Subject: Linear actuator for our bench cells

We build small dispensing and inspection cells, and each needs a belt-driven linear actuator to carry a tool along one level axis. Finished axes cost us too much and arrive late. We need 200 a year.

Travel must be at least 300 mm. The axis carries 3 kg and gives 33 N of running thrust, enough to accelerate that load at 7 m/s². Empty, it should reach 1250 mm/s. Everything, connector included, must fit in 670 x 160 x 115 mm (length, width, height) and weigh no more than 2.2 kg. We will want other strokes later, with as few new parts as possible.

It stands on a flat frame, so nothing may hang below its base. Our brackets grip its side close to the base, with four M5 screws on a 20 mm square. Tools bolt on with M5 screws on a 20 mm grid. Please use our stock motor: NEMA 23, 47.14 mm bolt square, 38.1 mm pilot, 8 mm shaft 21 mm long, body 53 mm long, 1.26 N m at 2.3 A. Our cell supplies 48 V DC, the step-and-direction driver, limit switches and emergency stop.

The cells work indoors, dry, with some dust. People will lean a hand on the axis: allow 100 N on the carriage's edge or on either end. Fingers must be kept from the belt's run-in points at both ends, to ISO 13857. A fitter must be able to tension or change the belt with hand tools.

We are aiming at 180 euros per complete axis, motor included. You have the usual machine builder's workshop with machining, fabrication and printing, and outside firms for sheet work, casting, moulding, profiles, surface treatment and catalogue parts.

---

**What the thrust has to do**

The moving mass is 3 kg of payload, about 0.17 kg of carriage, and the rotor. The rotor weighs 0.198 kg at 15.9 mm radius. Seen at a pulley radius of 9.55 mm it counts as 0.5 × 0.198 × (15.9/9.55)² = 0.27 kg. I take 3.5 kg in all. At 7 m/s² that needs 25 N, so 33 N leaves 8 N for drag.

Letting the motor ride on the carriage would shorten the ends. But it adds 0.72 kg, which raises the need to 30 N, and its cable would then have to travel. The motor stays at one end, and nothing electrical moves.

**One profile as base, guide and belt duct**

A recirculating-ball guide would be stiffer, but it needs its own rail on top of a structural one. At 180 euros with the motor included, I let the structure be the guide: an extruded 6063-T6 V-slot profile, with four acetal wheels running in its grooves.

The profile stands on edge, 20 mm wide. The wheels and the motor shaft are level with the top side slot, 10 mm below the upper edge. The motor's guard is 65 mm high, so on a 40 mm profile it would hang 2.5 mm below the base. A 60 mm profile clears the frame, but the wheel screws, which reach 14.5 mm below the shaft's level, would pass only 5.5 mm above the brackets' upper screws. At 80 mm that gap is 25.5 mm, and the slots at 10 and 30 mm height stay free on both sides, which suits the 20 mm bolt square.

The shaft lies across the rail. A vertical shaft would put a 5 mm belt on edge between rail and carriage, where I have only 2.5 mm. Lying across, the motor reaches 66 mm from the rail's centre, hardly more than the carriage plate at 63.5 mm. The upper run sinks most of its depth into the rail's top slot, and the lower run returns through the upper cavity, so the return needs no guard of its own.

The end plates lap the rail by 36 and 39 mm and the carriage is 88 mm long: 163 mm lost. With 300 mm of travel that asks for 463 mm of rail. I cut it at 500 mm, which gives 337 mm.

**Belt force and motor current**

A 20-tooth 3GT pulley moves 60 mm a turn, so 1250 mm/s is 1250 rpm. At the full 2.3 A the motor would pull 1.26 N m / 9.55 mm = 132 N, which I expect to make a 5 mm belt jump teeth. I set the driver to 1 A rms. Holding torque is then 0.55 N m, and a jam stalls the motor at 57 N. In full steps it runs with 548/√2 − 45 = 342 N mm, or 36 N, so I rate it at 33 N.

Pretension is 45 N, above the running thrust, so neither run goes slack in work. The shaft sees up to 2 × 45 + 57 = 147 N, 17 mm from the middle of the front bearing. That is 2.5 N m on an 8 mm shaft, 50 MPa.

Top speed is less certain. From its rating the motor makes about 0.39 N m per ampere, so at 1250 rpm (131 rad/s) its back-voltage peaks near 51 V. That is above the 48 V supply, so the thrust left at top speed must be worked out from the winding's inductance and resistance, then measured. If it doesn't cover the drag, the axis needs a larger pulley and more current.

**The carriage**

The plate is 3 mm 6061-T6, 88 x 127 mm, with holes on a 10 mm pitch that include the customer's 20 mm grid. Most are 5.1 mm; on the eccentrics' side the middle column is 7.2 mm from 20 mm out, and tool screws there need washers. The middle row lies over the rail, where 2.5 mm is too little for nuts, and at the four grid holes over the wheels' rims a spanner has no room beside the spacers. Those four and the middle row's three grid holes are therefore drilled 4.2 mm and tapped M5. At 2 N m a screw pulls with about 2000 N mm / (0.2 × 5 mm) = 2000 N. Over the 40 mm² or so that 3 mm of thread has in shear that is 50 MPa, and 6061-T6 yields in shear at about 160 MPa. The wheels stand 40.1 mm apart across the rail. One pair, 60.6 mm apart, sits on plain spacers. The other, 62 mm apart as set, sits on eccentrics with 0.7 mm throw, which take out the play.

A hand pushing 100 N at the middle of the side edge acts 43.5 mm outside the near wheels. Through that row of holes 40 mm of plate remains: 4345 N mm / 60 mm³ = 72 MPa, which 6061-T6 carries easily.

Toothed clamps for the belt would mean more parts. Instead each end passes through a slot, folds round the 4.5 mm bar between slot and plate edge, and meshes with itself under a cable tie. At 45 + 57 = 102 N the bar, 10 mm long and built in at both ends, sees about 15 MPa at its rounded section. Its edges are rounded to R1 for the cords, so this plate is milled.

**Holding the ends square and the belt tight**

Both end plates are 3 mm 6061-T6 on the rail's rear face. At 200 a year a stamping die makes no sense, so they are laser-cut and only the dowel holes are reamed. Screws in T-nuts alone could creep along the slot under belt pull. Two 4 mm dowels per plate enter the rail's 1.8 mm rear wall: a jam pulls the idler end with up to 2 × (45 + 57) = 204 N, which over two dowels, with 0.3 mm of the wall lost to the holes' lead-in, is about 17 MPa.

The motor axis stands 31.5 mm beyond the rail, which leaves its inner locknuts 3.3 mm clear of the rail's end. A 3.5 mm spacer between motor bearing and pulley sets the belt over the top slot, where it has 0.6 mm each side.

The idler is smooth acetal on two 625 bearings. Its axle sits on a slider that moves 4 mm each way. Pulling it by hand while tightening a nut gives a random tension, so an M3 jack screw pushes the slider off the rail's end by 0.5 mm a turn and holds it while the locknut is tightened.

**Covers without tooling**

A mould costing, say, 4,000 euros would put 20 euros on each of the first 200 axes, so the covers are printed in ABS. Each is a black box with an orange face and rim glued on, held by one screw and keyed into its end plate. Ribs stand on the plate and take a push. The belt's opening is 4 mm high above the rail.

**Bought parts, wiring and assembly**

Motor, pulley, belt, bearings, shims, wheel spacers, eccentrics, T-nuts, dowels, ties and screws are catalogue items. Four wires leave the motor's rear in a sleeve and end in a latching plug.

1. Press the bearings into wheels and idler, and build the carriage.
2. Roll the carriage onto the rail and set the eccentrics.
3. Slide in the T-nuts and fit the motor end and idler end on their dowels.
4. Thread the belt and tie its ends.
5. Turn the jack screw to tension, tighten the idler's locknut and fit the covers.

For service, one screw frees the idler's cover and exposes the jack screw.

**Check against the brief**

- Travel 300 mm: met, 337 mm.
- 3 kg at 7 m/s²: to be tested; 25 N of the 33 N leaves 8 N for drag, which is not measured.
- 33 N thrust: to be tested; 36 N calculated at low speed, before drag. Drag above 3 N calls for more current.
- 1250 mm/s empty: to be worked out and tested.
- Envelope: met, 603 x 143 x 102.5 mm with the plug, within 670 x 160 x 115 mm.
- 2.2 kg: met by estimate, 1.9 kg.
- Tool grid: to be tested. All 15 grid holes take M5 screws, eight with nuts and seven in the plate's own threads, where tool screws must end less than 2.5 mm below the plate. By calculation these threads carry 2 N m; what torque 3 mm of thread bears has to be tested.
- Flat base, brackets, stock motor: met. The lowest part beyond the rail is 37.5 mm above the base. The motor plate fits the 47.14 mm bolt square and 38.1 mm pilot, the pulley the 8 mm shaft.
- Other strokes: met; only rail and belt change.
- 100 N by hand: to be tested. The plate is sound at mid-edge, but a push on a corner can put up to about 250 N on one wheel, whose rim and screw must be worked out for it. The printed covers also need a push test.
- ISO 13857 at the belt's run-in: met as drawn, a 4 mm slot with the run-in points more than 2 mm behind it. The slot's height has no margin and the cover has a little play, so each opening must be gauged after fitting.
- Belt service with hand tools: met, with hex keys, an 8 mm spanner, side cutters and new cable ties.
- Dust: bearings are sealed but the grooves are open; to be tested.
- 200 a year: not shown. No part needs its own mould or stamping die, but machining and printing hours and delivery times must be worked out.
- 180 euros: not costed; that must be done before release. Wheels on the structural profile, laser-cut plates, printed covers and the tied belt serve it.

Some weak spots stay open. The axis runs open loop and has no buffers. A loaded crash at full speed carries 0.5 × 3.5 × 1.25² = 2.7 J and will dent the plates' edges. Stopping at 7 m/s² takes 1.25² / (2 × 7) = 0.11 m, but a 300 mm stroke leaves only 18.5 mm at each end, so the cell's limit switches are needed but can't prevent it alone. End buffers aren't in the model yet and must be worked out. A jam at 57 N exceeds the pretension and can slacken one run; if the belt then jumps teeth in a test, the pretension must rise above 57 N. The wheels' own run-in points and the closing gaps at the end plates are open and rely on the cell's guarding. The brief lists none, so this protection is missed: before any axis is released its cell needs an interlocked guard over the carriage's whole stroke that cuts the driver when opened. With no brake the carriage coasts, so its stopping time must be measured to place or lock that guard, and the cost falls on the cell. The guard's size, fixing and interlock have to be worked out with the buyer for each cell and tool; the model doesn't have it.

design.py (build123d, millimetres) builds the pieces and their assembly, and ends with product, the parts list, where each made piece names the folder of its shop programs. Its other words: bodies: what moves as one, the first standing still; joins: how the copies of a body hold; joints: a tree, each at 0 in the pose drawn; stops: copies that meet at the end of a range; couples: gears, screws, belts and cables; cables: drawn only; order: each copy with the way it comes from, and how far; show: about six seconds of the product at work; stands: false if it is held, hung or bolted down; mounted: what a wall, door or bench holds; in_place: wound, tied or threaded where it sits; carries: the load of its use; yearly: how many are made in a year; spec: the ratings, loads, sizes and flows of such a product; drives: what moves each axis; tools: tool points with their payload. Part 1 of 2:

FILE: design.py
"""Belt-driven linear actuator: a 20 x 80 V-slot rail, a universal gantry plate on four V wheels and a NEMA 23 stepper."""
from math import acos, atan2, cos, degrees, hypot, pi, sin, sqrt

from build123d import *


# Rail: 20-series V-slot profile, standing on edge
RAIL_LENGTH, RAIL_W, RAIL_H, RAIL_R = 500, 20, 80, 1.5
CELL = 20
VEE_W, THROAT_W, LIP = 9.2, 6.2, 1.8
SLOT_W, SLOT_DEPTH, SLOT_FLOOR = 11, 6.1, 5.7
CORE_D = 4.2  # tapping size for M5
SLOT_Z = [CELL / 2 + CELL * k for k in range(RAIL_H // CELL)]
AXIS_Z = SLOT_Z[-1]  # wheels and motor are level with the top side slot
FACE_Y = RAIL_W / 2

# Standard parts
M5, M5_HOLE, M5_CLEAR = 5, 5.1, 5.5
LEAD_IN = 0.3
LOW_HEAD_D, LOW_HEAD_H = 9, 1.5
WHEEL_SCREW_L, IDLER_SCREW_L, MOTOR_SCREW_L, SLOT_SCREW_L = 30, 30, 16, 8  # those with a locknut pass through its insert
BEARING_D, BEARING_W, BEARING_RING_D = 16, 5, 8.5  # 625
SHIM_D, SHIM_T = 10, 1  # DIN 988
WASHER_BORE, WASHER_D, WASHER_T = 5.3, 15, 1.2  # ISO 7093
PACK_W = 2 * BEARING_W + SHIM_T
T_NUT_L, T_NUT_W, T_NUT_T, T_NUT_TAPER, T_NUT_NECK_W, T_NUT_NECK_H = 10, 9.5, 3.2, 1.3, 5.8, 1.3  # slot 6: 4.5 of thread, as much as an M5 x 8 reaches

# Carriage plate: holes on the 10 mm grid of 20-series profiles, the large ones for eccentrics
CARRIAGE_X = 207
PLATE_L, PLATE_W, PLATE_T, PLATE_R = 88, 127, 3, 3
GRID, DIAGONAL = 10, 15
WHEEL_X, WHEEL_ROWS = 30.3, (2, 3, 4, 5)
BIG_HOLE, CROSS_SLOT_L = 7.2, 25
BELT_SLOT_X, BELT_SLOT_PITCH, BELT_SLOT_L, BELT_SLOT_W, BELT_SLOT_R = 38, 20, 10, 3, 1.2
BAR_IN, BAR_OUT = BELT_SLOT_X + BELT_SLOT_W / 2, PLATE_L / 2  # the belt is folded round the bar between its slot and the edge
BAR_R, BAR_ROUND_L, BAR_PILOT_D = 1, 7, 1  # the bar's four edges are rounded under the belt
FULL_ROW, HALF_ROW = (-2, -1, 0, 1, 2), (-2, 0, 2)
ROWS = (FULL_ROW, HALF_ROW, FULL_ROW, FULL_ROW, HALF_ROW, HALF_ROW)  # from the middle outward
BIG_HOLES = [(x, -GRID * row) for x in (-WHEEL_X, 0, WHEEL_X) for row in WHEEL_ROWS]
GRID_HOLES = [(GRID * column, GRID * row) for row in range(1 - len(ROWS), len(ROWS)) for column in ROWS[abs(row)]]
TAPPED_HOLES = [(2 * GRID * column, 2 * GRID * row) for column in (-1, 0, 1) for row in (-1, 0, 1) if column or not row]  # M5, for tools: no nut can be held over the rail and the wheels' rims
SMALL_HOLES = [at for at in GRID_HOLES if at not in BIG_HOLES + TAPPED_HOLES] + [(x, GRID * row) for x in (-WHEEL_X, WHEEL_X) for row in WHEEL_ROWS]
SMALL_HOLES += [(x, y) for x in (-DIAGONAL, DIAGONAL) for y in (-DIAGONAL, DIAGONAL)]
CROSS_SLOTS = [(-WHEEL_X, 0), (WHEEL_X, 0)]
BELT_SLOTS = [(x, BELT_SLOT_PITCH * row) for x in (-BELT_SLOT_X, BELT_SLOT_X) for row in (-1, 0, 1)]
BAR_PASSES = [(way * x, 0) for way in (-1, 1) for x in (BAR_IN - BAR_PILOT_D / 2, BAR_OUT + BAR_PILOT_D / 2)]

# V wheels and their spacers
WHEEL_D, WHEEL_W, WHEEL_TREAD = 24, 10.2, 5.4
WHEEL_FLANK = (WHEEL_W - WHEEL_TREAD) / 2
SEAT_D, WEB_BORE = BEARING_D - 0.08, SHIM_D + 0.4  # press fit; the web is trapped between the two outer rings and centres the shim
SPACER_D, SPACER_H = 10, 6
ECCENTRIC_AF, ECCENTRIC_THROW, COLLAR_D, COLLAR_H = 10, 0.7, BIG_HOLE - 0.05, 2.5
PRELOAD = 0.05  # the eccentrics press each tyre so far into the rail's V
WHEEL_Y = FACE_Y + WHEEL_D / 2 - (VEE_W - WHEEL_TREAD) / 2 - PRELOAD
PLATE_Y = WHEEL_Y - GRID * WHEEL_ROWS[0]
PLATE_Z = AXIS_Z + PACK_W / 2 + SHIM_T + SPACER_H
ECCENTRIC_SET = acos(2 * PLATE_Y / ECCENTRIC_THROW)  # turned from fully open, with 0.6 left to open and 0.8 to close; the locknut keeps the setting

# Motor: NEMA 23 face with a 47.14 bolt square, a 38.1 pilot and an 8 mm shaft
MOTOR_X = -31.5
MOTOR_W, MOTOR_L, FLANGE_T, FLANGE_R = 56.4, 53, 5, 4
FLUTE_AT, FLUTE_R, FLUTE_EDGE_R = 19, 4.5, 2
FRONT_BELL_L, REAR_BELL_L = 11, 10
STACK_L = MOTOR_L - FRONT_BELL_L - REAR_BELL_L
BOLT_SQUARE, PILOT_D, PILOT_H = 47.14, 38.1, 1.6
BORE_D, SHAFT_L, FLAT_AT, FLAT_L = 8, 21, 3.5, 18
SHAFT_D = BORE_D - 0.02
POLES, STATOR_TEETH, YOKE_AF, STATOR_BORE, POLE_W, SHOE_W, SHOE_T = 8, 48, 46, 32, 5, 10.6, 1.4
FORMER_T, COIL_T, COIL_DEPTH = 0.5, 2, 4.2
AIR_GAP, ROTOR_TEETH, GROOVE_W, CUP_L, MAGNET_T, SHOULDER_D = 0.1, 50, 1.2, 13.5, 3, 11
MOTOR_BEARING_D, MOTOR_BEARING_W, MOTOR_RING_D = 22, 7, 12.5  # 608
BELL_WALL, BEARING_BOSS_D, FRONT_FLOOR, REAR_FLOOR, WAVE_T = 4, 27, 0.5, 2, 0.5
M3, TIE_SCREW_AT, TIE_SCREW_L, TIE_HEAD_IN = 3, (14.5, 23.8), 45, 2.6
BOARD_X, BOARD = 19, (7, 12, 1)

# Lead: four wires in a heat-shrink sleeve, and a four-pole plug with a latch
LEAD_DEPTH, SLEEVE_D, SLEEVE_BORE, SLEEVE_L = 45.5, 5.4, 3.8, 45
WIRES, WIRE_D, WIRE_PITCH = 4, 1.3, 1.4
PLUG_PLACE, PLUG_TILT = (49.5, 63, 69.5), 55
PLUG_BODY, PLUG_SHROUD, PLUG_WALL, PLUG_KEY, PLUG_PITCH = (4.5, 10, 9.5), (6, 11, 7), 0.8, (3.4, 2.5), 2.5
PLUG_COLLAR = (5.7, 10, 0.8)
CONTACT_D, CONTACT_L, PIN_D, PIN_L = 1.6, 5, 0.7, 4
LATCH_W, LATCH = 5, [(-2, 4), (-2, 7), (-4.6, 8), (-4.6, 12), (-3.8, 12.5), (-4.6, 14.5), (-6, 14.5), (-6, 5), (-6.8, 4.7), (-6.8, 4)]

# End plates, on the rail's rear face
END_PLATE_T, END_PLATE_R = 3, 3
BACK_Y = FACE_Y + END_PLATE_T
MOTOR_PLATE_H, MOTOR_PLATE_LAP = 57, 36
MOTOR_SLOT_ROWS, MOTOR_SLOT_X, MOTOR_SLOT_L = (2, 1, 0, -2), 17.5, 26
PILOT_HOLE = PILOT_D + 0.3
IDLER_PLATE_H, IDLER_PLATE_LAP, IDLER_PLATE_TAIL = 38, 39, 15
IDLER_HOLES_X = RAIL_LENGTH - 23
IDLER_X, IDLER_SLOT_X, IDLER_SLOT_L = RAIL_LENGTH + 20, RAIL_LENGTH - 18, 35
SCREW_PITCH = 15  # two screws in a slot
DOWEL_D, DOWEL_L = 4, 8  # ISO 2338: two place each plate on the rail, and take the belt's pull and a blow on the stop
DOWEL_SEAT, DOWEL_HOLE = DOWEL_D - 0.03, DOWEL_D + 0.1  # pressed in the plate, a slip fit in the rail's rear wall
DOWEL_Z, DOWELS_FROM_END = AXIS_Z - CELL / 2, (8, 30)
DOWELS_X = [*DOWELS_FROM_END, *[RAIL_LENGTH - x for x in DOWELS_FROM_END]]
MOTOR_DOWELS = [(x - MOTOR_X, DOWEL_Z - AXIS_Z, END_PLATE_T) for x in DOWELS_X[:2]]
IDLER_DOWELS = [(x - IDLER_X, DOWEL_Z - AXIS_Z, END_PLATE_T) for x in DOWELS_X[2:]]
KEY_W, NOTCH_DEPTH, KEY_PLAY = 6, 2.5, 0.5  # each cover is keyed into two notches of its plate
MOTOR_KEY_X, IDLER_KEY_X = 43, 26  # from the rail's end

# Travel: the carriage plate meets the end plates, 163 mm less than the rail's length: 337 mm here, 1837 mm on a 2000 mm rail
TRAVEL = (MOTOR_PLATE_LAP + PLATE_L / 2 - CARRIAGE_X, RAIL_LENGTH - IDLER_PLATE_LAP - PLATE_L / 2 - CARRIAGE_X)

# Belt and drive pulley: 3GT, 60 mm a turn
BELT_PITCH, BELT_W, BELT_BACK, PITCH_LINE, TOOTH_H = 3, 5, 1.26, 0.38, 1.14
FLANK_R, FLANK_OFFSET, TIP_R, ROOT_R = 1.52, 0.61, 0.85, 0.25  # the 3GT tooth form
BELT_L = 2 * RAIL_LENGTH + 170  # as cut from the roll, with both folds
TEETH, GROOVE_PLAY = 20, 0.03
PITCH_D = TEETH * BELT_PITCH / pi
PULLEY_D = PITCH_D - 2 * PITCH_LINE
TRACK_W, RIM_D, RIM_T = BELT_W + 1, 22, 1  # a bought pulley
HUB_D, HUB_L, GRUB_L = 18, 6, 5
HUB_END_Z = -TRACK_W / 2 - RIM_T - HUB_L
GRUB_Z = HUB_END_Z + HUB_L / 2
PULLEY_SPACER_BORE, PULLEY_SPACER_D = BORE_D + 0.1, 12
PULLEY_SPACER_H = BACK_Y + FRONT_FLOOR + HUB_END_Z  # from the inner ring of the motor's bearing to the hub: it sets the track over the rail's top slot
RUN_TOP = PULLEY_D / 2 + BELT_BACK

# Idler
IDLER_D, IDLER_RIM_D = 19, 24
IDLER_DROP = IDLER_D / 2 + TOOTH_H - PULLEY_D / 2  # keeps the upper run level

# Tensioner: a jack screw bears on the solid top corner of the rail's end and drives the idler's slider outward, 0.5 mm a turn
IDLER_TAKE_UP = 4  # each way
SLIDER_L, SLIDER_W, SLIDER_T, SLIDER_R = 16, 20, 4, 1
SLIDER_X, SLIDER_Y = -2, 3  # its middle, from the axle
SLIDER_H = FACE_Y - PACK_W / 2  # over the boss, which bears on the inner ring only
JACK_UP, JACK_OUT, JACK_L = 9, 1.7, 20  # above the axle and off the plate
GUIDE_W, GUIDE_R, TONGUE_W, TONGUE_H = 4, 0.5, 3.7, 2.5  # the slider's tongue runs in a slot of the plate

# Belt ends and their ties, from the carriage's middle
TIE_X, TAIL_X, RISE_X = 50, 65, IDLER_X - CARRIAGE_X - TRAVEL[1]
FOLD_GAP, MESH_GAP = 1.4, 1.25
FOLD_R = BAR_R + FOLD_GAP
TIE_W, TIE_T, TIE_NECK, TIE_HEAD, TIE_LEAN = 3.6, 1, 1.5, (6, 6, 4.5), 15

# Covers: a black box between an orange face and an orange rim, all printed
MOTOR_COVER, IDLER_COVER, COVER_DEPTH = (64, 65), (39, 45), 23
COVER_WALL, COVER_R = 2, 2.5
FINGER_GAP, WINDOW_SILL = 4, 7.5  # the belt's way in stands 4 above the rail, a slot that ISO 13857 allows 2 mm from a nip
WINDOW_H = 2 * (RAIL_H + FINGER_GAP - AXIS_Z)
RIB_W = 12  # the ribs stand on the end plate, take a push into it and spare the tab
KEY_H, COVER_LEAD_IN = 24.75, 1  # the keys end just short of the plate's back; they and the edges that pass the rail's end are chamfered
END_RIB_W, END_RIB_PITCH = 8, 28  # against the cover's far wall
FLOOR_RIB_H, FLOOR_RIB_PITCH = 4, 16  # across the motor cover's floor, each side of the shaft's end
FACE_T, COVER_RIM_T = 1, 2
PEG_D, PEG_H, PEG_INSET, GLUE_GAP = 3, 1.75, 10, 0.15  # two pegs place each face on its box
SPIGOT_T, SPIGOT_H = 0.9, 1  # each rim's spigot sits in a rebate of the walls
TAB_T, TAB_L, TAB_H, TAB_R, TAB_HOLE_X = 2, 12, 20, 2.5, 6

ON = (Align.CENTER, Align.CENTER, Align.MIN)
UNDER = (Align.CENTER, Align.CENTER, Align.MAX)


def mirrored(half):
    """A closed outline from its half on the positive side of the first coordinate."""
    return half + [(-u, v) for u, v in reversed(half)]


def ring(bore, outside, height):
    with BuildPart() as part:
        Cylinder(outside / 2, height, align=ON)
        Hole(bore / 2)
    return part.part


# Rail and plates


def rail_section():
    """Ten slots, four core holes and three cavities; the belt comes back through the top cavity."""
    shoulder = SLOT_DEPTH - (SLOT_W - SLOT_FLOOR) / 2
    slot = [(VEE_W / 2, 0), (THROAT_W / 2, (VEE_W - THROAT_W) / 2), (THROAT_W / 2, LIP), (SLOT_W / 2, LIP), (SLOT_W / 2, shoulder), (SLOT_FLOOR / 2, SLOT_DEPTH)]
    side = (CELL - SLOT_W) / 2 - LIP
    cavity = [(SLOT_FLOOR / 2, -SLOT_DEPTH), (SLOT_FLOOR / 2 + SLOT_DEPTH - side, -side), (FACE_Y - LIP, -side)]
    cavity += [(u, -v) for u, v in reversed(cavity)]
    mouths = [Location((way * FACE_Y, z), way * 90) for way in (-1, 1) for z in SLOT_Z] + [Location((0, 0)), Location((0, RAIL_H), 180)]
    with BuildSketch() as section:
        RectangleRounded(RAIL_W, RAIL_H, RAIL_R, align=(Align.CENTER, Align.MIN))
        with Locations(*mouths):
            Polygon(*mirrored(slot), align=None, mode=Mode.SUBTRACT)
        with Locations(*[(0, z + CELL / 2) for z in SLOT_Z[:-1]]):
            Polygon(*mirrored(cavity), align=None, mode=Mode.SUBTRACT)
        with Locations(*[(0, z) for z in SLOT_Z]):
            Circle(CORE_D / 2, mode=Mode.SUBTRACT)
    return section.sketch


def make_rail():
    section = rail_section()
    with BuildPart() as rail:
        with BuildSketch(Plane.YZ):
            add(section)
        extrude(amount=RAIL_LENGTH)
        with Locations(*[Location((x, FACE_Y, DOWEL_Z), (-90, 0, 0)) for x in DOWELS_X]):
            CounterSinkHole(DOWEL_HOLE / 2, DOWEL_HOLE / 2 + LEAD_IN, depth=2 * LIP, counter_sink_angle=90)
    return rail.part


def bar_rounding():
    """What one upright face of a belt bar loses: both its edges, with a run-out at each end."""
    pilot, reach = BAR_PILOT_D / 2, BAR_PILOT_D / 2 + BAR_R
    with BuildSketch(Plane.XZ) as half:
        Rectangle(reach, PLATE_T, align=Align.MIN)
        with Locations((pilot, 0)):
            RectangleRounded(3 * BAR_R, PLATE_T, BAR_R, align=Align.MIN, mode=Mode.SUBTRACT)
    with BuildPart() as rounding:
        extrude(half.sketch, BAR_ROUND_L / 2, both=True)
        mirror(about=Plane.YZ)
        for way in (-1, 1):
            end = Pos(0, way * BAR_ROUND_L / 2)
            revolve(end * half.sketch, Axis(end.position, (0, 0, way)), 180)
    return rounding.part


def make_carriage_plate():
    rounding = bar_rounding()
    with BuildPart() as plate:
        with BuildSketch():
            RectangleRounded(PLATE_L, PLATE_W, PLATE_R)
            with Locations(*TAPPED_HOLES):
                Circle(CORE_D / 2, mode=Mode.SUBTRACT)
            with Locations(*SMALL_HOLES):
                Circle(M5_HOLE / 2, mode=Mode.SUBTRACT)
            with Locations(*CROSS_SLOTS):
                SlotOverall(CROSS_SLOT_L, M5_HOLE, rotation=90, mode=Mode.SUBTRACT)
            with Locations(*BELT_SLOTS):
                RectangleRounded(BELT_SLOT_W, BELT_SLOT_L, BELT_SLOT_R, mode=Mode.SUBTRACT)
        extrude(amount=PLATE_T)
        with Locations(*[Location(at, (180, 0, 0)) for at in BIG_HOLES]):
            CounterSinkHole(BIG_HOLE / 2, BIG_HOLE / 2 + LEAD_IN, counter_sink_angle=90)  # the eccentrics go in from below
        with Locations(*BAR_PASSES):
            add(rounding, mode=Mode.SUBTRACT)
    return plate.part


def key_notches(x, plate_h):
    with BuildSketch() as notches:
        with Locations((x, 0)), GridLocations(0, plate_h, 1, 2):
            Rectangle(KEY_W + 2 * KEY_PLAY, 2 * NOTCH_DEPTH)
    return notches.sketch


def dowelled(blank, places):
    with BuildPart() as plate:
        add(blank)
        with Locations(*places):
            CounterSinkHole(DOWEL_SEAT / 2, DOWEL_SEAT / 2 + LEAD_IN, counter_sink_angle=90)
    return plate.part


def motor_plate_blank():
    """The origin is on the motor's axis."""
    notches = key_notches(-MOTOR_KEY_X - MOTOR_X, MOTOR_PLATE_H)
    with BuildPart() as plate:
        with BuildSketch():
            with Locations((-MOTOR_PLATE_H / 2, 0)):
                RectangleRounded(MOTOR_PLATE_H / 2 - MOTOR_X + MOTOR_PLATE_LAP, MOTOR_PLATE_H, END_PLATE_R, align=(Align.MIN, Align.CENTER))
            Circle(PILOT_HOLE / 2, mode=Mode.SUBTRACT)
            with GridLocations(BOLT_SQUARE, BOLT_SQUARE, 2, 2):
                Circle(M5_CLEAR / 2, mode=Mode.SUBTRACT)
            with Locations(*[(MOTOR_SLOT_X - MOTOR_X, GRID * row) for row in MOTOR_SLOT_ROWS]):
                SlotOverall(MOTOR_SLOT_L, M5_CLEAR, mode=Mode.SUBTRACT)
            add(notches, mode=Mode.SUBTRACT)
        extrude(amount=END_PLATE_T)
    return plate.part


def make_motor_plate():
    return dowelled(motor_plate_blank(), MOTOR_DOWELS)


def idler_plate_blank():
    """The idler's screw moves in the short slot, and the slider's tongue in the guide above it."""
    notches = key_notches(RAIL_LENGTH + IDLER_KEY_X - IDLER_X, IDLER_PLATE_H)
    with BuildPart() as plate:
        with BuildSketch():
            with Locations((IDLER_PLATE_TAIL, 0)):
                RectangleRounded(IDLER_X + IDLER_PLATE_TAIL - RAIL_LENGTH + IDLER_PLATE_LAP, IDLER_PLATE_H, END_PLATE_R, align=(Align.MAX, Align.CENTER))
            with Locations((0, -IDLER_DROP)):
                SlotCenterToCenter(2 * IDLER_TAKE_UP, M5_CLEAR, mode=Mode.SUBTRACT)
            with Locations((SLIDER_X, JACK_UP - IDLER_DROP)):
                RectangleRounded(SLIDER_L + 2 * IDLER_TAKE_UP + 2 * GUIDE_R, GUIDE_W, GUIDE_R, mode=Mode.SUBTRACT)
            with Locations((IDLER_HOLES_X - IDLER_X, CELL / 2)), GridLocations(CELL, 0, 2, 1):
                Circle(M5_CLEAR / 2, mode=Mode.SUBTRACT)
            with Locations((IDLER_SLOT_X - IDLER_X, 0)):
                SlotOverall(IDLER_SLOT_L, M5_CLEAR, mode=Mode.SUBTRACT)
            add(notches, mode=Mode.SUBTRACT)
        extrude(amount=END_PLATE_T)
    return plate.part


def make_idler_plate():
    return dowelled(idler_plate_blank(), IDLER_DOWELS)


# Wheels, idler and spacers


def bearing_housing(outside):
    """A ring about z with a bearing seat from each side and a web between them; outside: the upper half of its rim."""
    half = [(WEB_BORE / 2, SHIM_T / 2), (SEAT_D / 2, SHIM_T / 2), (SEAT_D / 2, WHEEL_W / 2 - LEAD_IN), (SEAT_D / 2 + LEAD_IN, WHEEL_W / 2), *outside]
    with BuildPart() as housing:
        with BuildSketch(Plane.XZ):
            Polygon(*[(r, -z) for r, z in half], *reversed(half), align=None)
        revolve(axis=Axis.Z)
    return housing.part


def make_v_wheel():
    return bearing_housing([(WHEEL_D / 2 - WHEEL_FLANK, WHEEL_W / 2), (WHEEL_D / 2, WHEEL_TREAD / 2)])


def make_idler():
    return bearing_housing([(IDLER_RIM_D / 2, WHEEL_W / 2), (IDLER_RIM_D / 2, TRACK_W / 2), (IDLER_D / 2, TRACK_W / 2)])


def make_idler_slider():
    """It carries the idler's axle; z = 0 lies on the plate."""
    with BuildPart() as slider:
        with BuildSketch(), Locations((SLIDER_X, SLIDER_Y)):
            RectangleRounded(SLIDER_L, SLIDER_W, SLIDER_R)
        extrude(amount=SLIDER_T)
        Cylinder(BEARING_RING_D / 2, SLIDER_H, align=ON)
        with Locations((SLIDER_X, JACK_UP)):
            Box(SLIDER_L, TONGUE_W, TONGUE_H, align=UNDER)
        with Locations((0, 0, SLIDER_H)):
            CounterSinkHole(M5_HOLE / 2, M5_HOLE / 2 + LEAD_IN, counter_sink_angle=90)
        with Locations(Location((0, JACK_UP, JACK_OUT), (0, 90, 0))):
            Hole(M3 / 2)  # tapped for the jack screw
    return slider.part


def spacer(bore, outside, height):
    with BuildPart() as sleeve:
        Cylinder(outside / 2, height, align=ON)
        Hole(bore / 2)
        chamfer(sleeve.edges().filter_by(GeomType.CIRCLE), LEAD_IN)
    return sleeve.part


def make_pulley_spacer():
    return spacer(PULLEY_SPACER_BORE, PULLEY_SPACER_D, PULLEY_SPACER_H)


def make_wheel_spacer():
    return spacer(M5_HOLE, SPACER_D, SPACER_H)


def make_eccentric_spacer():
    """The collar turns in the carriage plate and carries the wheel screw off centre."""
    with BuildPart() as eccentric:
        with BuildSketch():
            RegularPolygon(ECCENTRIC_AF / 2, 6, major_radius=False)
        extrude(amount=SPACER_H)
        Cone(ECCENTRIC_AF / 2, ECCENTRIC_AF / 2 + SPACER_H, SPACER_H, align=ON, mode=Mode.INTERSECT)  # leads the spanner on
        with Locations((0, 0, SPACER_H)):
            Cylinder(COLLAR_D / 2, COLLAR_H, align=ON)
        with Locations((ECCENTRIC_THROW, 0)):
            Hole(M5_HOLE / 2)
    return eccentric.part


# Covers


def cover_front(length, height):
    """With the tab that is screwed to the rail; x = 0 is the rail's end."""
    with BuildSketch() as front:
        RectangleRounded(length, height, COVER_R, align=(Align.MIN, Align.CENTER))
        Rectangle(TAB_L, TAB_H, align=(Align.MAX, Align.CENTER))
        fillet(front.vertices().group_by(Axis.X)[0], TAB_R)
        with Locations((-TAB_HOLE_X, 0)):
            Circle(M5_CLEAR / 2, mode=Mode.SUBTRACT)
    return front.sketch


def cover_walls(length, height, thickness=COVER_WALL, closed=False):
    """The three walls that reach round the end plate, or so much of them from the inside; closed: with the fourth, against the rail's end."""
    back = COVER_WALL - thickness
    with BuildSketch() as walls:
        with Locations((length / 2, 0)):
            RectangleRounded(length - 2 * back, height - 2 * back, COVER_R - back)
            RectangleRounded(length - 2 * COVER_WALL, height - 2 * COVER_WALL, COVER_R - COVER_WALL, mode=Mode.SUBTRACT)
        if not closed:
            Rectangle(2 * COVER_R, height - 2 * COVER_WALL, mode=Mode.SUBTRACT)
    return walls.sketch


def cover_pegs(length, height):
    return [(PEG_INSET, PEG_INSET - height / 2), (length - PEG_INSET, height / 2 - PEG_INSET)]


def rail_lead_in(z, height):
    """The chamfer on an edge that passes the rail's end."""
    with BuildPart() as wedge:
        with BuildSketch(Plane.XZ), Locations((0, z)):
            Polygon((0, 0), (0, -COVER_LEAD_IN), (COVER_LEAD_IN, 0), align=None)
        extrude(amount=height / 2, both=True)
    return wedge.part


def cover_key(thickness):
    with BuildPart() as key:
        Box(KEY_W, thickness, KEY_H, align=ON)
        chamfer(key.edges().group_by(Axis.Z)[-1], COVER_LEAD_IN)
    return key.part


def cover(length, height, plate_h, key_x):
    """Front, walls, a fourth wall against the rail's end with a window for the belt, and four ribs on the end plate, two with keys that enter it."""
    front, box = cover_front(length, height), cover_walls(length, height, closed=True)
    walls, rebate = cover_walls(length, height), cover_walls(length, height, SPIGOT_T + GLUE_GAP)
    to_plate = TAB_T + RAIL_W
    rib_t = (height - plate_h) / 2 - COVER_WALL + NOTCH_DEPTH - KEY_PLAY
    rib_pitch = height - 2 * COVER_WALL - rib_t
    key, lead_in = cover_key(rib_t - GLUE_GAP), rail_lead_in(to_plate, height - 2 * COVER_WALL)
    with BuildPart() as body:
        extrude(front, TAB_T, dir=(0, 0, 1))
        with Locations(*cover_pegs(length, height)):
            Hole(PEG_D / 2 + GLUE_GAP)
        extrude(box, to_plate, dir=(0, 0, 1))
        extrude(walls, COVER_DEPTH, dir=(0, 0, 1))
        extrude(Pos(0, 0, COVER_DEPTH) * rebate, SPIGOT_H, dir=(0, 0, -1), mode=Mode.SUBTRACT)
        with Locations((COVER_WALL / 2, 0, WINDOW_SILL)):
            Box(COVER_WALL, WINDOW_H, COVER_DEPTH, align=ON, mode=Mode.SUBTRACT)
        add(lead_in, mode=Mode.SUBTRACT)
        with Locations((key_x, 0)):
            with GridLocations(0, rib_pitch, 1, 2):
                Box(RIB_W, rib_t, to_plate, align=ON)
            with GridLocations(0, rib_pitch - GLUE_GAP, 1, 2):
                add(key)
        with Locations((length - COVER_WALL - rib_t / 2, 0)), GridLocations(0, END_RIB_PITCH, 1, 2):
            Box(rib_t, END_RIB_W, to_plate, align=ON)
    return body.part


def cover_face(length, height):
    front = cover_front(length, height)
    with BuildPart() as face:
        extrude(front, FACE_T, dir=(0, 0, 1))
        with Locations((0, 0, FACE_T)), Locations(*cover_pegs(length, height)):
            Cylinder(PEG_D / 2, PEG_H, align=ON)
        chamfer(face.edges().group_by(Axis.Z)[-1], LEAD_IN)
    return face.part


def cover_rim(length, height):
    """It carries the cover's walls on to the back of the end plate; z = 0 lies on the walls."""
    walls, spigot, lead_in = cover_walls(length, height), cover_walls(length, height, SPIGOT_T), rail_lead_in(COVER_RIM_T, height)
    with BuildPart() as rim:
        extrude(walls, COVER_RIM_T, dir=(0, 0, 1))
        extrude(spigot, SPIGOT_H, dir=(0, 0, -1))
        add(lead_in, mode=Mode.SUBTRACT)
    return rim.part


def make_motor_cover():
    length, height = MOTOR_COVER
    box = cover(*MOTOR_COVER, MOTOR_PLATE_H, MOTOR_KEY_X)
    with BuildPart() as body:
        add(box)
        with Locations((length / 2, 0, TAB_T)):
            with GridLocations(0, FLOOR_RIB_PITCH, 1, 2):
                Box(length, COVER_WALL, FLOOR_RIB_H, align=ON)
            with GridLocations(FLOOR_RIB_PITCH, 0, 2, 1):
                Box(COVER_WALL, height, FLOOR_RIB_H, align=ON)
    return body.part


def make_idler_cover():
    return cover(*IDLER_COVER, IDLER_PLATE_H, IDLER_KEY_X)


def make_motor_cover_face():
    return cover_face(*MOTOR_COVER)


def make_idler_cover_face():
    return cover_face(*IDLER_COVER)


def make_motor_cover_rim():
    return cover_rim(*MOTOR_COVER)


def make_idler_cover_rim():
    return cover_rim(*IDLER_COVER)


# Bought fasteners and bearings


def screw(head, length, d=M5, key=3):
    """A socket screw; head: its half section, from the bearing face up to the top."""
    top = head[-1][1]
    with BuildPart() as part:
        with BuildSketch(Plane.XZ):
            Polygon((0, -length), (0.38 * d, -length), (d / 2, 0.12 * d - length), (d / 2, 0), *head, (0, top), align=None)
        revolve(axis=Axis.Z)
        with BuildSketch(Plane.XY.offset(top)):
            RegularPolygon(key / 2, 6, major_radius=False)
        extrude(amount=-0.4 * d, mode=Mode.SUBTRACT)
    return part.part


def low_head_screw(length):
    r = LOW_HEAD_D / 2
    return screw([(r, 0), (r, LOW_HEAD_H - LEAD_IN), (r - LEAD_IN, LOW_HEAD_H)], length)


def make_wheel_screw():
    return low_head_screw(WHEEL_SCREW_L)


def make_idler_screw():
    return low_head_screw(IDLER_SCREW_L)


def make_plate_screw():
    return low_head_screw(SLOT_SCREW_L)


def make_motor_screw():
    return screw([(4.25, 0), (4.25, 4.5), (3.85, 5)], MOTOR_SCREW_L, key=4)  # ISO 4762


def make_cover_screw():
    return screw([(4.75, 0), (4.75, 0.4), (4.3, 1.1), (3.3, 2), (1.9, 2.75)], SLOT_SCREW_L)  # ISO 7380


def set_screw(length, key=1.5):
    with BuildPart() as grub:
        Cylinder(M3 / 2, length, align=UNDER)
        chamfer(grub.edges().sort_by(Axis.Z)[0], LEAD_IN)
        with BuildSketch():
            RegularPolygon(key / 2, 6, major_radius=False)
        extrude(amount=-key, mode=Mode.SUBTRACT)
    return grub.part


def make_grub_screw():
    return set_screw(GRUB_L)


def make_jack_screw():
    return set_screw(JACK_L)


def make_dowel():
    with BuildPart() as pin:
        Cylinder(DOWEL_D / 2, DOWEL_L, align=ON)
        chamfer(pin.edges().filter_by(GeomType.CIRCLE), DOWEL_D / 10)
    return pin.part


def make_idler_washer():
    return ring(WASHER_BORE, WASHER_D, WASHER_T)


def make_locknut(flats=8, height=4.7, collar=(3.75, 3.2, 1.5)):
    with BuildPart() as nut:
        with BuildSketch():
            RegularPolygon(flats / 2, 6, major_radius=False)
        extrude(amount=height)
        with Locations((0, 0, height)):
            Cone(*collar, align=ON)
        Hole(M5 / 2)
    return nut.part


def make_t_nut():
    """z = 0 bears behind the slot's lips; the neck stands in the throat."""
    half = [(T_NUT_W / 2 - T_NUT_TAPER, -T_NUT_T), (T_NUT_W / 2, T_NUT_TAPER - T_NUT_T), (T_NUT_W / 2, 0), (T_NUT_NECK_W / 2, 0), (T_NUT_NECK_W / 2, T_NUT_NECK_H)]
    with BuildPart() as nut:
        with BuildSketch(Plane.YZ):
            Polygon(*mirrored(half), align=None)
        extrude(amount=T_NUT_L / 2, both=True)
        Hole(M5 / 2)
    return nut.part


def make_shim():
    return ring(M5_HOLE, SHIM_D, SHIM_T)


def outer_ring(inner, outside, width, land=1.4, seal_back=0.3):
    """With the balls and seals, which lie back from both faces."""
    with BuildPart() as race:
        Cylinder(outside / 2, width, align=ON)
        with Locations((0, 0, 0), (0, 0, width)):
            Cylinder(outside / 2 - land, 2 * seal_back, mode=Mode.SUBTRACT)
        Hole(inner / 2 + 0.1)
    return race.part


def make_bearing_inner_ring():
    return ring(M5, BEARING_RING_D, BEARING_W)


def make_bearing_outer_ring():
    return outer_ring(BEARING_RING_D, BEARING_D, BEARING_W)


# The bought stepper: z = 0 is its mounting face, and the shaft points to +z

STACK_Z = -FRONT_BELL_L - STACK_L / 2
MOTOR_BEARING_Z = (-FRONT_FLOOR - MOTOR_BEARING_W, REAR_FLOOR + WAVE_T - MOTOR_L)
TIE_SCREWS = [Vector(*TIE_SCREW_AT).rotate(Axis.Z, turn) for turn in (0, 90, 180, 270)]
TIE_HEAD_Z, BOARD_Z = TIE_HEAD_IN - MOTOR_L, BELL_WALL - MOTOR_L


def motor_outline():
    """A square with a flute in each corner for the mounting screws."""
    flutes = 2 * FLUTE_AT + MOTOR_W / 2
    with BuildSketch() as outline:
        Rectangle(MOTOR_W, MOTOR_W)
        with GridLocations(flutes, flutes, 2, 2):
            RectangleRounded(MOTOR_W / 2, MOTOR_W / 2, FLUTE_R, mode=Mode.SUBTRACT)
        fillet([v for v in outline.vertices() if max(abs(v.X), abs(v.Y)) > MOTOR_W / 2 - FLUTE_EDGE_R], FLUTE_EDGE_R)
    return outline.sketch


def make_motor_front_bell():
    outline = motor_outline()
    with BuildPart() as bell:
        with BuildSketch():
            RectangleRounded(MOTOR_W, MOTOR_W, FLANGE_R)
            with GridLocations(BOLT_SQUARE, BOLT_SQUARE, 2, 2):
                Circle(M5_HOLE / 2, mode=Mode.SUBTRACT)
        extrude(amount=-FLANGE_T)
        extrude(outline, FRONT_BELL_L, dir=(0, 0, -1))
        Cylinder(PILOT_D / 2, PILOT_H, align=ON)
        chamfer(bell.edges().sort_by(Axis.Z)[-1], LEAD_IN)
        with BuildSketch(Plane.XY.offset(-FRONT_BELL_L)):
            RegularPolygon(YOKE_AF / 2, POLES, major_radius=False)
            Circle(BEARING_BOSS_D / 2, mode=Mode.SUBTRACT)
        extrude(amount=FRONT_BELL_L - BELL_WALL, mode=Mode.SUBTRACT)
        with Locations((0, 0, -FRONT_FLOOR)):
            Cylinder(MOTOR_BEARING_D / 2, FRONT_BELL_L, align=UNDER, mode=Mode.SUBTRACT)
        Hole(MOTOR_RING_D / 2 + 0.5)
        with Locations(*[at - (0, 0, BELL_WALL / 2) for at in TIE_SCREWS]):
            Cylinder(M3 / 2, FRONT_BELL_L, align=UNDER, mode=Mode.SUBTRACT)
    return bell.part


def make_motor_stator():
    """The laminated stack with its toothed poles."""
    outline = motor_outline()
    with BuildPart() as stator:
        with BuildSketch(Plane.XY.offset(-FRONT_BELL_L)):
            add(outline)
            RegularPolygon(YOKE_AF / 2, POLES, major_radius=False, mode=Mode.SUBTRACT)
            with PolarLocations(0, POLES, start_angle=180 / POLES):
                Rectangle(YOKE_AF / 2 + SHOE_T, POLE_W, align=(Align.MIN, Align.CENTER))
                Rectangle(STATOR_BORE / 2 + SHOE_T, SHOE_W, align=(Align.MIN, Align.CENTER))
            Circle(STATOR_BORE / 2, mode=Mode.SUBTRACT)
            with PolarLocations(STATOR_BORE / 2, STATOR_TEETH):
                Circle(GROOVE_W / 2, mode=Mode.SUBTRACT)
            with Locations(*TIE_SCREWS):
                Circle(M3 / 2 + 0.2, mode=Mode.SUBTRACT)
        extrude(amount=-STACK_L)
    return stator.part


def make_motor_coil_former():
    """A sleeve round one pole with a cheek at each end; z runs outward along the pole."""
    pole, wall = (STACK_L, POLE_W), 2 * FORMER_T
    with BuildPart() as former:
        with BuildSketch(Plane.XY, Plane.XY.offset(FORMER_T + COIL_DEPTH)):
            RectangleRounded(*[v + wall + 2 * COIL_T for v in pole], COIL_T)
        extrude(amount=FORMER_T)
        Box(*[v + wall for v in pole], COIL_DEPTH + wall, align=ON)
        Box(*pole, COIL_DEPTH + wall, align=ON, mode=Mode.SUBTRACT)
    return former.part


def make_motor_coil():
    inside = (STACK_L + 2 * FORMER_T, POLE_W + 2 * FORMER_T)
    with BuildPart() as coil:
        with BuildSketch(Plane.XY.offset(FORMER_T)):
            RectangleRounded(*[v + 2 * COIL_T for v in inside], COIL_T)
            Rectangle(*inside, mode=Mode.SUBTRACT)
        extrude(amount=COIL_DEPTH)
    return coil.part


def make_motor_rear_bell():
    outline = motor_outline()
    with BuildPart() as bell:
        with BuildSketch(Plane.XY.offset(-MOTOR_L)):
            add(outline)
        extrude(amount=REAR_BELL_L)
        chamfer(bell.edges().group_by(Axis.Z)[0] + bell.edges().group_by(Axis.Z)[-1], LEAD_IN)
        with BuildSketch(Plane.XY.offset(REAR_BELL_L - MOTOR_L)):
            RegularPolygon(YOKE_AF / 2, POLES, major_radius=False)
            Circle(BEARING_BOSS_D / 2, mode=Mode.SUBTRACT)
        extrude(amount=BELL_WALL - REAR_BELL_L, mode=Mode.SUBTRACT)
        with Locations((0, 0, REAR_FLOOR - MOTOR_L)):
            Cylinder(MOTOR_BEARING_D / 2, REAR_BELL_L, align=ON, mode=Mode.SUBTRACT)
        with Locations(*[Location(at - (0, 0, MOTOR_L), (180, 0, 0)) for at in TIE_SCREWS]):
            CounterBoreHole(M3 / 2 + 0.2, M3, TIE_HEAD_IN)
        with BuildSketch(Plane.YZ.offset(BOARD_X)), Locations((0, -LEAD_DEPTH)):
            Circle(SLEEVE_BORE / 2)
        extrude(amount=MOTOR_W / 2, mode=Mode.SUBTRACT)
    return bell.part


def make_motor_tie_screw():
    return screw([(2.75, 0), (2.75, 1.6), (2, 2.4)], TIE_SCREW_L, d=M3, key=2)


def make_motor_rotor():
    """The shaft with its flat, and two toothed cups, half a tooth apart, with the magnet between them."""
    r = STATOR_BORE / 2 - AIR_GAP
    front, rear = MOTOR_BEARING_Z
    with BuildPart() as rotor:
        with Locations((0, 0, rear)):
            Cylinder(SHAFT_D / 2, SHAFT_L - rear, align=ON)
        chamfer(rotor.edges().sort_by(Axis.Z)[-1], LEAD_IN)
        with Locations((FLAT_AT, 0, SHAFT_L)):
            Box(SHAFT_D, SHAFT_D, FLAT_L, align=(Align.MIN, Align.CENTER, Align.MAX), mode=Mode.SUBTRACT)
        with Locations((0, 0, front)):
            Cylinder(SHOULDER_D / 2, front - rear - MOTOR_BEARING_W, align=UNDER)
        with Locations((0, 0, STACK_Z)):
            Cylinder(r - GROOVE_W, MAGNET_T)
        for way in (-1, 1):
            with BuildSketch(Plane.XY.offset(STACK_Z + way * MAGNET_T / 2)):
                Circle(r)
                with PolarLocations(r, ROTOR_TEETH, start_angle=way * 90 / ROTOR_TEETH):
                    Circle(GROOVE_W / 2, mode=Mode.SUBTRACT)
            extrude(amount=way * CUP_L)
    return rotor.part


def make_motor_inner_ring():
    return ring(SHAFT_D, MOTOR_RING_D, MOTOR_BEARING_W)


def make_motor_outer_ring():
    return outer_ring(MOTOR_RING_D, MOTOR_BEARING_D, MOTOR_BEARING_W)


def make_motor_wave_washer():
    return ring(MOTOR_BEARING_D - 5, MOTOR_BEARING_D - 0.5, WAVE_T)  # drawn flat


def make_motor_lead_board():
    with BuildPart() as board:
        Box(*BOARD, align=ON)
    return board.part


def make_motor_sleeve():
    return ring(SLEEVE_BORE, SLEEVE_D, SLEEVE_L)


def make_motor_plug():
    """Four poles in a row along y, a keyed shroud and a latch with a thumb ridge; the wires come in at the collar, z = 0."""
    mouth = PLUG_BODY[2] + PLUG_SHROUD[2]
    with BuildPart() as plug:
        Box(*PLUG_BODY, align=ON)
        Box(*PLUG_COLLAR, align=ON)
        with Locations((0, 0, mouth)):
            Box(*PLUG_SHROUD, align=UNDER)
            Box(*[v - 2 * PLUG_WALL for v in PLUG_SHROUD], align=UNDER, mode=Mode.SUBTRACT)
            Box(PLUG_KEY[0], PLUG_SHROUD[1], PLUG_KEY[1], align=UNDER, mode=Mode.SUBTRACT)
        with BuildSketch(Plane.XZ):
            Polygon(*LATCH, align=None)
        extrude(amount=LATCH_W / 2, both=True)
        with GridLocations(0, PLUG_PITCH, 1, WIRES):
            Hole(CONTACT_D / 2)
    return plug.part


def make_plug_contact():
    """A crimp barrel for the wire and a pin; z = 0 is the floor of the plug's shroud."""
    with BuildPart() as contact:
        Cylinder(CONTACT_D / 2, CONTACT_L, align=UNDER)
        Cylinder(PIN_D / 2, PIN_L, align=ON)
    return contact.part


# The bought pulley, belt and ties, in side view: y is the height over the motor's axis


def tooth_form(play=0):
    """The two flanks and the tip of a 3GT tooth that stands on y = 0 and points to -y."""
    with BuildSketch() as form:
        with Locations(Location((-FLANK_OFFSET, 0), 180)):
            Circle(FLANK_R + play)
        with Locations((FLANK_OFFSET, 0)):
            Circle(FLANK_R + play, mode=Mode.INTERSECT)
        fillet(form.vertices().sort_by(Axis.Y)[0], TIP_R + play)
        Rectangle(BELT_PITCH, BELT_PITCH, align=(Align.CENTER, Align.MAX), mode=Mode.INTERSECT)
    return form.sketch


def belt_tooth():
    """With its root fillets, and a foot that reaches into the belt's back."""
    form = tooth_form()
    with BuildSketch() as tooth:
        add(form)
        Rectangle(2 * (FLANK_R - FLANK_OFFSET + ROOT_R), PITCH_LINE, align=(Align.CENTER, Align.MIN))
        fillet(tooth.vertices().filter_by_position(Axis.Y, -0.01, 0.01).sort_by_distance((0, 0))[:2], ROOT_R)
    return tooth.sketch


def tooth_places(way, distances, depth):
    """So far along a way, with their roots at that depth to its left."""
    stations = [(way @ (s / way.length), way % (s / way.length)) for s in distances]
    return [Location(at, degrees(atan2(heading.Y, heading.X)) + 180) * Pos(0, -depth) for at, heading in stations]


def make_drive_pulley():
    """Hub, two flanges and the toothed track; z = 0 is the middle of the track."""
    groove = tooth_form(GROOVE_PLAY)
    with BuildPart() as pulley:
        with BuildSketch() as track:
            Circle(PULLEY_D / 2)
            with PolarLocations(PULLEY_D / 2, TEETH):
                add(groove, rotation=-90, mode=Mode.SUBTRACT)
            fillet([v for v in track.vertices() if Vector(v).length > PULLEY_D / 2 - 0.01], ROOT_R)
        extrude(amount=TRACK_W / 2, both=True)
        with Locations(*[(0, 0, way * (TRACK_W + RIM_T) / 2) for way in (-1, 1)]):
            Cylinder(RIM_D / 2, RIM_T)
        with Locations((0, 0, HUB_END_Z)):
            Cylinder(HUB_D / 2, HUB_L, align=ON)
        Hole(BORE_D / 2)
        chamfer(pulley.edges().group_by(Axis.Z)[0], LEAD_IN)
        with Locations(Location((0, 0, GRUB_Z), (0, 90, 0)), Location((0, 0, GRUB_Z), (-90, 0, 0))):
            Cylinder(M3 / 2, HUB_D, align=ON, mode=Mode.SUBTRACT)  # tapped for the grub screws
    return pulley.part


def belt_way(out):
    """The way round pulley and idler, so far outside the roots of the teeth."""
    r, r_idler = PULLEY_D / 2 + out, IDLER_D / 2 + TOOTH_H + out
    lean = 2 * atan2(IDLER_DROP, IDLER_X - MOTOR_X)
    down = Vector(-sin(lean), -cos(lean))
    pulley, idler = Vector(MOTOR_X, 0), Vector(IDLER_X, -IDLER_DROP)
    with BuildLine() as way:
        ThreePointArc(pulley + (0, r), pulley + (-r, 0), pulley + down * r)
        Line(pulley + down * r, idler + down * r_idler)
        ThreePointArc(idler + down * r_idler, idler + (r_idler, 0), idler + (0, r_idler))
        Line(idler + (0, r_idler), pulley + (0, r))
    return Wire(way.edges())


def make_belt():
    # The belt is one open length, tied to both sides of the carriage; the part that runs over the wheels is drawn closed, and the two ends ride on it
    pitch_line = belt_way(PITCH_LINE)
    count = round(pitch_line.length / BELT_PITCH)
    places = tooth_places(pitch_line, [k * pitch_line.length / count for k in range(count)], PITCH_LINE)
    arcs = belt_tooth().edges().filter_by(GeomType.CIRCLE)
    root = Pos(arcs.vertices().sort_by(Axis.X)[-1].X, 0)
    lands = [Edge.make_line((at * root.inverse()).position, (after * root).position) for at, after in zip(places, places[1:] + places[:1])]
    toothed = Wire([at * arc for at in places for arc in arcs] + lands)
    with BuildPart() as belt:
        extrude(Pos(0, 0, -BELT_W / 2) * Face(belt_way(BELT_BACK), [toothed]), BELT_W, dir=(0, 0, 1), clean=False)
    return belt.part


def make_belt_end():
    """It rises to the carriage, passes down through the belt slot and folds back tooth into tooth."""
    plate = PLATE_Z - AXIS_Z
    under, over, turn = plate - FOLD_GAP, plate + PLATE_T + FOLD_GAP, BAR_IN - FOLD_GAP
    lower = RUN_TOP + TIE_T + BELT_BACK / 2
    upper = lower + BELT_BACK + MESH_GAP
    near, far = TIE_X - BELT_PITCH + 0.5, TIE_X + BELT_PITCH - 0.5
    slope = (upper - RUN_TOP + BELT_BACK / 2) / (RISE_X - far)
    with BuildLine() as fold:
        FilletPolyline((RISE_X, RUN_TOP - BELT_BACK / 2), (far, upper), (near, upper), (BAR_OUT + 0.5, over), (turn, over), (turn, under),
                       (BAR_OUT + 0.5, under), (near, lower), (far, lower), (TAIL_X, lower - slope * (TAIL_X - far)), radius=FOLD_R)
    way = Wire(fold.edges())
    back = Face(way.offset_2d(BELT_BACK / 2))
    middle = (way.length + (RISE_X - TAIL_X) * hypot(1, slope)) / 2
    first = (middle + BELT_PITCH / 4) % BELT_PITCH + BELT_PITCH  # the two strands' teeth then lie half a pitch apart
    tooth, places = belt_tooth(), tooth_places(way, [first + k * BELT_PITCH for k in range(int((way.length - first) / BELT_PITCH + 0.6))], BELT_BACK / 2)
    with BuildPart() as end:
        with BuildSketch():
            add(back)
            with Locations(*places):
                add(tooth)
            with Locations((BAR_IN, plate)):
                RectangleRounded(BAR_OUT - BAR_IN, PLATE_T, BAR_R, align=Align.MIN, mode=Mode.SUBTRACT)  # the teeth's tips give on the bar
            Rectangle(2 * RISE_X, RUN_TOP, align=Align.MIN, mode=Mode.SUBTRACT)
        extrude(amount=BELT_W / 2, both=True)
    return end.part


def make_cable_tie():
    """Drawn tight round the two strands and cut off at its head; y = 0 is its underside."""
    strands = 2 * BELT_BACK + MESH_GAP
    with BuildPart() as tie:
        with BuildSketch():
            RectangleRounded(BELT_W + 2 * TIE_T, strands + 2 * TIE_T, 1.5 * TIE_T, align=(Align.CENTER, Align.MIN))
        extrude(amount=TIE_W / 2, both=True)
        with Locations(Location((BELT_W / 2, strands + TIE_T), (-90, TIE_LEAN, 0))):
            Box(TIE_T, TIE_W, TIE_NECK + TIE_HEAD[2] + TIE_T / 2, align=ON)
            with Locations((0, 0, TIE_NECK)):
                Box(*TIE_HEAD, align=ON)
        with Locations((0, TIE_T)):
            Box(BELT_W, strands, 2 * TIE_W, align=(Align.CENTER, Align.MIN, Align.CENTER), mode=Mode.SUBTRACT)
    return tie.part

# Places

FRONT, BACK, DOWN, ALONG = (90, 0, 0), (-90, 0, 0), (180, 0, 0), (0, 90, 0)
MOTOR_AT = Location((MOTOR_X, BACK_Y, AXIS_Z), FRONT)
PULLEY_AT = Location((MOTOR_X, 0, AXIS_Z), FRONT)
IDLER_AT = Location((IDLER_X, 0, AXIS_Z - IDLER_DROP), FRONT)
SLIDER_AT = IDLER_AT * Pos(0, 0, -FACE_Y)
MOTOR_COVER_AT = Location((0, -FACE_Y - TAB_T, AXIS_Z), (-90, 0, 180))
IDLER_COVER_AT = Location((RAIL_LENGTH, -FACE_Y - TAB_T, AXIS_Z), BACK)
PLUG_AT = Location(PLUG_PLACE, (-PLUG_TILT, 0, 0))
CONTACTS_AT = [PLUG_AT * at * Pos(0, 0, PLUG_BODY[2]) for at in GridLocations(0, PLUG_PITCH, 1, WIRES)][::-1]
WHEELS_AT = [Pos(CARRIAGE_X + way * WHEEL_X, WHEEL_Y, AXIS_Z) for way in (-1, 1)]
WHEELS_AT += [Pos(CARRIAGE_X + way * (WHEEL_X + ECCENTRIC_THROW * sin(ECCENTRIC_SET)), -WHEEL_Y, AXIS_Z) for way in (-1, 1)]
ECCENTRICS_AT = [Location((CARRIAGE_X + way * WHEEL_X, PLATE_Y - GRID * WHEEL_ROWS[0], PLATE_Z - SPACER_H), way * degrees(ECCENTRIC_SET) - 90) for way in (-1, 1)]
PACKS_AT = [*WHEELS_AT, IDLER_AT]
BEARINGS_AT = [at * Pos(0, 0, z) for at in PACKS_AT for z in (SHIM_T / 2, -PACK_W / 2)]
SHIMS_AT = [at * Pos(0, 0, -SHIM_T / 2) for at in PACKS_AT] + [at * Pos(0, 0, PACK_W / 2) for at in WHEELS_AT]
MOTOR_BOLTS_AT = [MOTOR_AT * at for at in GridLocations(BOLT_SQUARE, BOLT_SQUARE, 2, 2)]
LOCKNUTS_AT = [at * Location((0, 0, -PACK_W / 2), DOWN) for at in WHEELS_AT] + [IDLER_AT * Location((0, 0, -BACK_Y - WASHER_T), DOWN)] + [at * Pos(0, 0, END_PLATE_T) for at in MOTOR_BOLTS_AT]
PLATE_SCREWS_AT = [Location((x + way * SCREW_PITCH / 2, BACK_Y, z), BACK) for x, rows in ((MOTOR_SLOT_X, SLOT_Z[-2:]), (IDLER_SLOT_X, [AXIS_Z])) for way in (-1, 1) for z in rows]
COVER_SCREWS_AT = [at * Location((-TAB_HOLE_X, 0, -FACE_T), DOWN) for at in (MOTOR_COVER_AT, IDLER_COVER_AT)]
T_NUTS_AT = [at * Pos(0, 0, -END_PLATE_T - LIP) for at in PLATE_SCREWS_AT] + [at * Pos(0, 0, -FACE_T - TAB_T - LIP) for at in COVER_SCREWS_AT]
BELT_ENDS_AT = [Location((CARRIAGE_X, 0, AXIS_Z), (90, turn, 0)) for turn in (180, 0)]
POLES_AT = [MOTOR_AT * at * Location((0, 0, STACK_Z), ALONG) for at in PolarLocations(STATOR_BORE / 2 + SHOE_T, POLES, start_angle=180 / POLES)]

if __name__ == "__main__":
    wheel, wheel_spacer, eccentric = make_v_wheel(), make_wheel_spacer(), make_eccentric_spacer()
    inner, outer, shim = make_bearing_inner_ring(), make_bearing_outer_ring(), make_shim()
    wheel_screw, plate_screw, motor_screw, cover_screw = make_wheel_screw(), make_plate_screw(), make_motor_screw(), make_cover_screw()
    locknut, t_nut, grub, dowel = make_locknut(), make_t_nut(), make_grub_screw(), make_dowel()
    former, coil, tie_screw = make_motor_coil_former(), make_motor_coil(), make_motor_tie_screw()
    motor_inner, motor_outer = make_motor_inner_ring(), make_motor_outer_ring()
    belt_end, tie, contact = make_belt_end(), make_cable_tie(), make_plug_contact()
    assembly = Compound(children=[
        Location() * make_rail(),  # Rail-1
        Pos(CARRIAGE_X, PLATE_Y, PLATE_Z) * make_carriage_plate(),  # Carriage plate-1
        *[at * wheel for at in WHEELS_AT],  # V wheel
        *[at * Pos(0, 0, PACK_W / 2 + SHIM_T) * wheel_spacer for at in WHEELS_AT[:2]],  # Wheel spacer
        *[at * eccentric for at in ECCENTRICS_AT],  # Eccentric spacer
        *[at * Pos(0, 0, PLATE_Z + PLATE_T - AXIS_Z) * wheel_screw for at in WHEELS_AT],  # Wheel screw
        *[at * inner for at in BEARINGS_AT],  # Bearing inner ring
        *[at * outer for at in BEARINGS_AT],  # Bearing outer ring
        *[at * shim for at in SHIMS_AT],  # Shim
        *[at * locknut for at in LOCKNUTS_AT],  # Locknut
        MOTOR_AT * make_motor_plate(),  # Motor plate-1
        Location((IDLER_X, BACK_Y, AXIS_Z), FRONT) * make_idler_plate(),  # Idler plate-1
        *[Location((x, BACK_Y, DOWEL_Z), FRONT) * dowel for x in DOWELS_X],  # Dowel
        *[at * plate_screw for at in PLATE_SCREWS_AT],  # Plate screw
        *[at * t_nut for at in T_NUTS_AT],  # T-nut
        MOTOR_AT * make_motor_front_bell(),  # Motor front bell-1
        MOTOR_AT * make_motor_stator(),  # Motor stator-1
        *[at * former for at in POLES_AT],  # Motor coil former
        *[at * coil for at in POLES_AT],  # Motor coil
        MOTOR_AT * make_motor_rear_bell(),  # Motor rear bell-1
        *[MOTOR_AT * Location(at + (0, 0, TIE_HEAD_Z), DOWN) * tie_screw for at in TIE_SCREWS],  # Motor tie screw
        MOTOR_AT * make_motor_rotor(),  # Motor rotor-1
        *[MOTOR_AT * Pos(0, 0, z) * motor_inner for z in MOTOR_BEARING_Z],  # Motor inner ring
        *[MOTOR_AT * Pos(0, 0, z) * motor_outer for z in MOTOR_BEARING_Z],  # Motor outer ring
        MOTOR_AT * Pos(0, 0, REAR_FLOOR - MOTOR_L) * make_motor_wave_washer(),  # Motor wave washer-1
        MOTOR_AT * Pos(BOARD_X, 0, BOARD_Z) * make_motor_lead_board(),  # Motor lead board-1
        MOTOR_AT * Location((MOTOR_W / 2, 0, -LEAD_DEPTH), ALONG) * make_motor_sleeve(),  # Motor sleeve-1
        PLUG_AT * make_motor_plug(),  # Motor plug-1
        *[at * contact for at in CONTACTS_AT],  # Plug contact
        *[at * Location((0, 0, -FLANGE_T), DOWN) * motor_screw for at in MOTOR_BOLTS_AT],  # Motor screw
        PULLEY_AT * make_drive_pulley(),  # Drive pulley-1
        PULLEY_AT * Pos(0, 0, HUB_END_Z - PULLEY_SPACER_H) * make_pulley_spacer(),  # Pulley spacer-1
        PULLEY_AT * Location((FLAT_AT + GRUB_L, 0, GRUB_Z), ALONG) * grub,  # Grub screw-1
        PULLEY_AT * Location((0, SHAFT_D / 2 + GRUB_L, GRUB_Z), BACK) * grub,  # Grub screw-2
        IDLER_AT * make_idler(),  # Idler-1
        SLIDER_AT * make_idler_slider(),  # Idler slider-1
        SLIDER_AT * Location((RAIL_LENGTH + JACK_L - IDLER_X, JACK_UP, JACK_OUT), ALONG) * make_jack_screw(),  # Jack screw-1
        IDLER_AT * Location((0, 0, -BACK_Y), DOWN) * make_idler_washer(),  # Idler washer-1
        IDLER_AT * Pos(0, 0, PACK_W / 2) * make_idler_screw(),  # Idler screw-1
        Location((0, 0, AXIS_Z), FRONT) * make_belt(),  # Belt-1
        *[at * belt_end for at in BELT_ENDS_AT],  # Belt end
        *[at * Location((TIE_X, RUN_TOP), ALONG) * tie for at in BELT_ENDS_AT],  # Cable tie
        MOTOR_COVER_AT * make_motor_cover(),  # Motor cover-1
        MOTOR_COVER_AT * Pos(0, 0, -FACE_T) * make_motor_cover_face(),  # Motor cover face-1
        MOTOR_COVER_AT * Pos(0, 0, COVER_DEPTH) * make_motor_cover_rim(),  # Motor cover rim-1
        IDLER_COVER_AT * make_idler_cover(),  # Idler cover-1
        IDLER_COVER_AT * Pos(0, 0, -FACE_T) * make_idler_cover_face(),  # Idler cover face-1
        IDLER_COVER_AT * Pos(0, 0, COVER_DEPTH) * make_idler_cover_rim(),  # Idler cover rim-1
        *[at * cover_screw for at in COVER_SCREWS_AT],  # Cover screw
    ])


UP, BELOW, NEAR, FAR, LEFT, RIGHT = [0, 0, 1], [0, 0, -1], [0, -1, 0], [0, 1, 0], [-1, 0, 0], [1, 0, 0]
BLACK_ANODISED, BLACK_PLASTIC, ORANGE_PLASTIC, MOTOR_PAINT = "#242221 anodised", "#1c1d20 plastic", "#ee5a08 plastic", "#1a1917 paint"
PATCH = " with locking patch"
PLUG = "4-pole latching plug with crimp contacts, 2.5 mm pitch, 3 A"
WHEELS = (1, 2, 3, 4)
BELT = f"3GT timing belt {BELT_W} mm with glass cords, one open length of {BELT_L} mm"
MOTOR_NM, MOTOR_A, SET_A, SUPPLY_V = 1.26, 2.3, 1, 48  # the driver is set to under half of the motor's rated current
SET_NMM, DETENT_NMM = 1000 * MOTOR_NM * SET_A / MOTOR_A, 45  # holding and detent torque
RUN_NMM = SET_NMM / sqrt(2) - DETENT_NMM  # pull-out torque, even in full steps
THRUST_N, STALL_N = 33, round(2 * SET_NMM / PITCH_D)  # it runs with 33 N and stalls at 57 N
TENSION_N = 45  # over the running force, so that no run goes slack in work or against a stop; with the carriage at the motor, the upper run then sounds at about 77 Hz
PAYLOAD_KG = 3  # an estimate, for a level rail: with carriage and rotor 3.5 kg, which takes 25 N at 7 m/s2 and leaves 8 N for drag
HAND_N = 100


def copies(name, *numbers):
    return [f"{name}-{n}" for n in numbers]


def made(name, material, finish, **more):
    return {name: {"folder": name.lower().replace(" ", "_"), "material": material, "finish": finish, **more}}


def m5_thread(male, top, bottom):
    return [{"male": male, "d": M5, "pitch": 0.8, "from": [0, 0, top], "to": [0, 0, bottom]}]
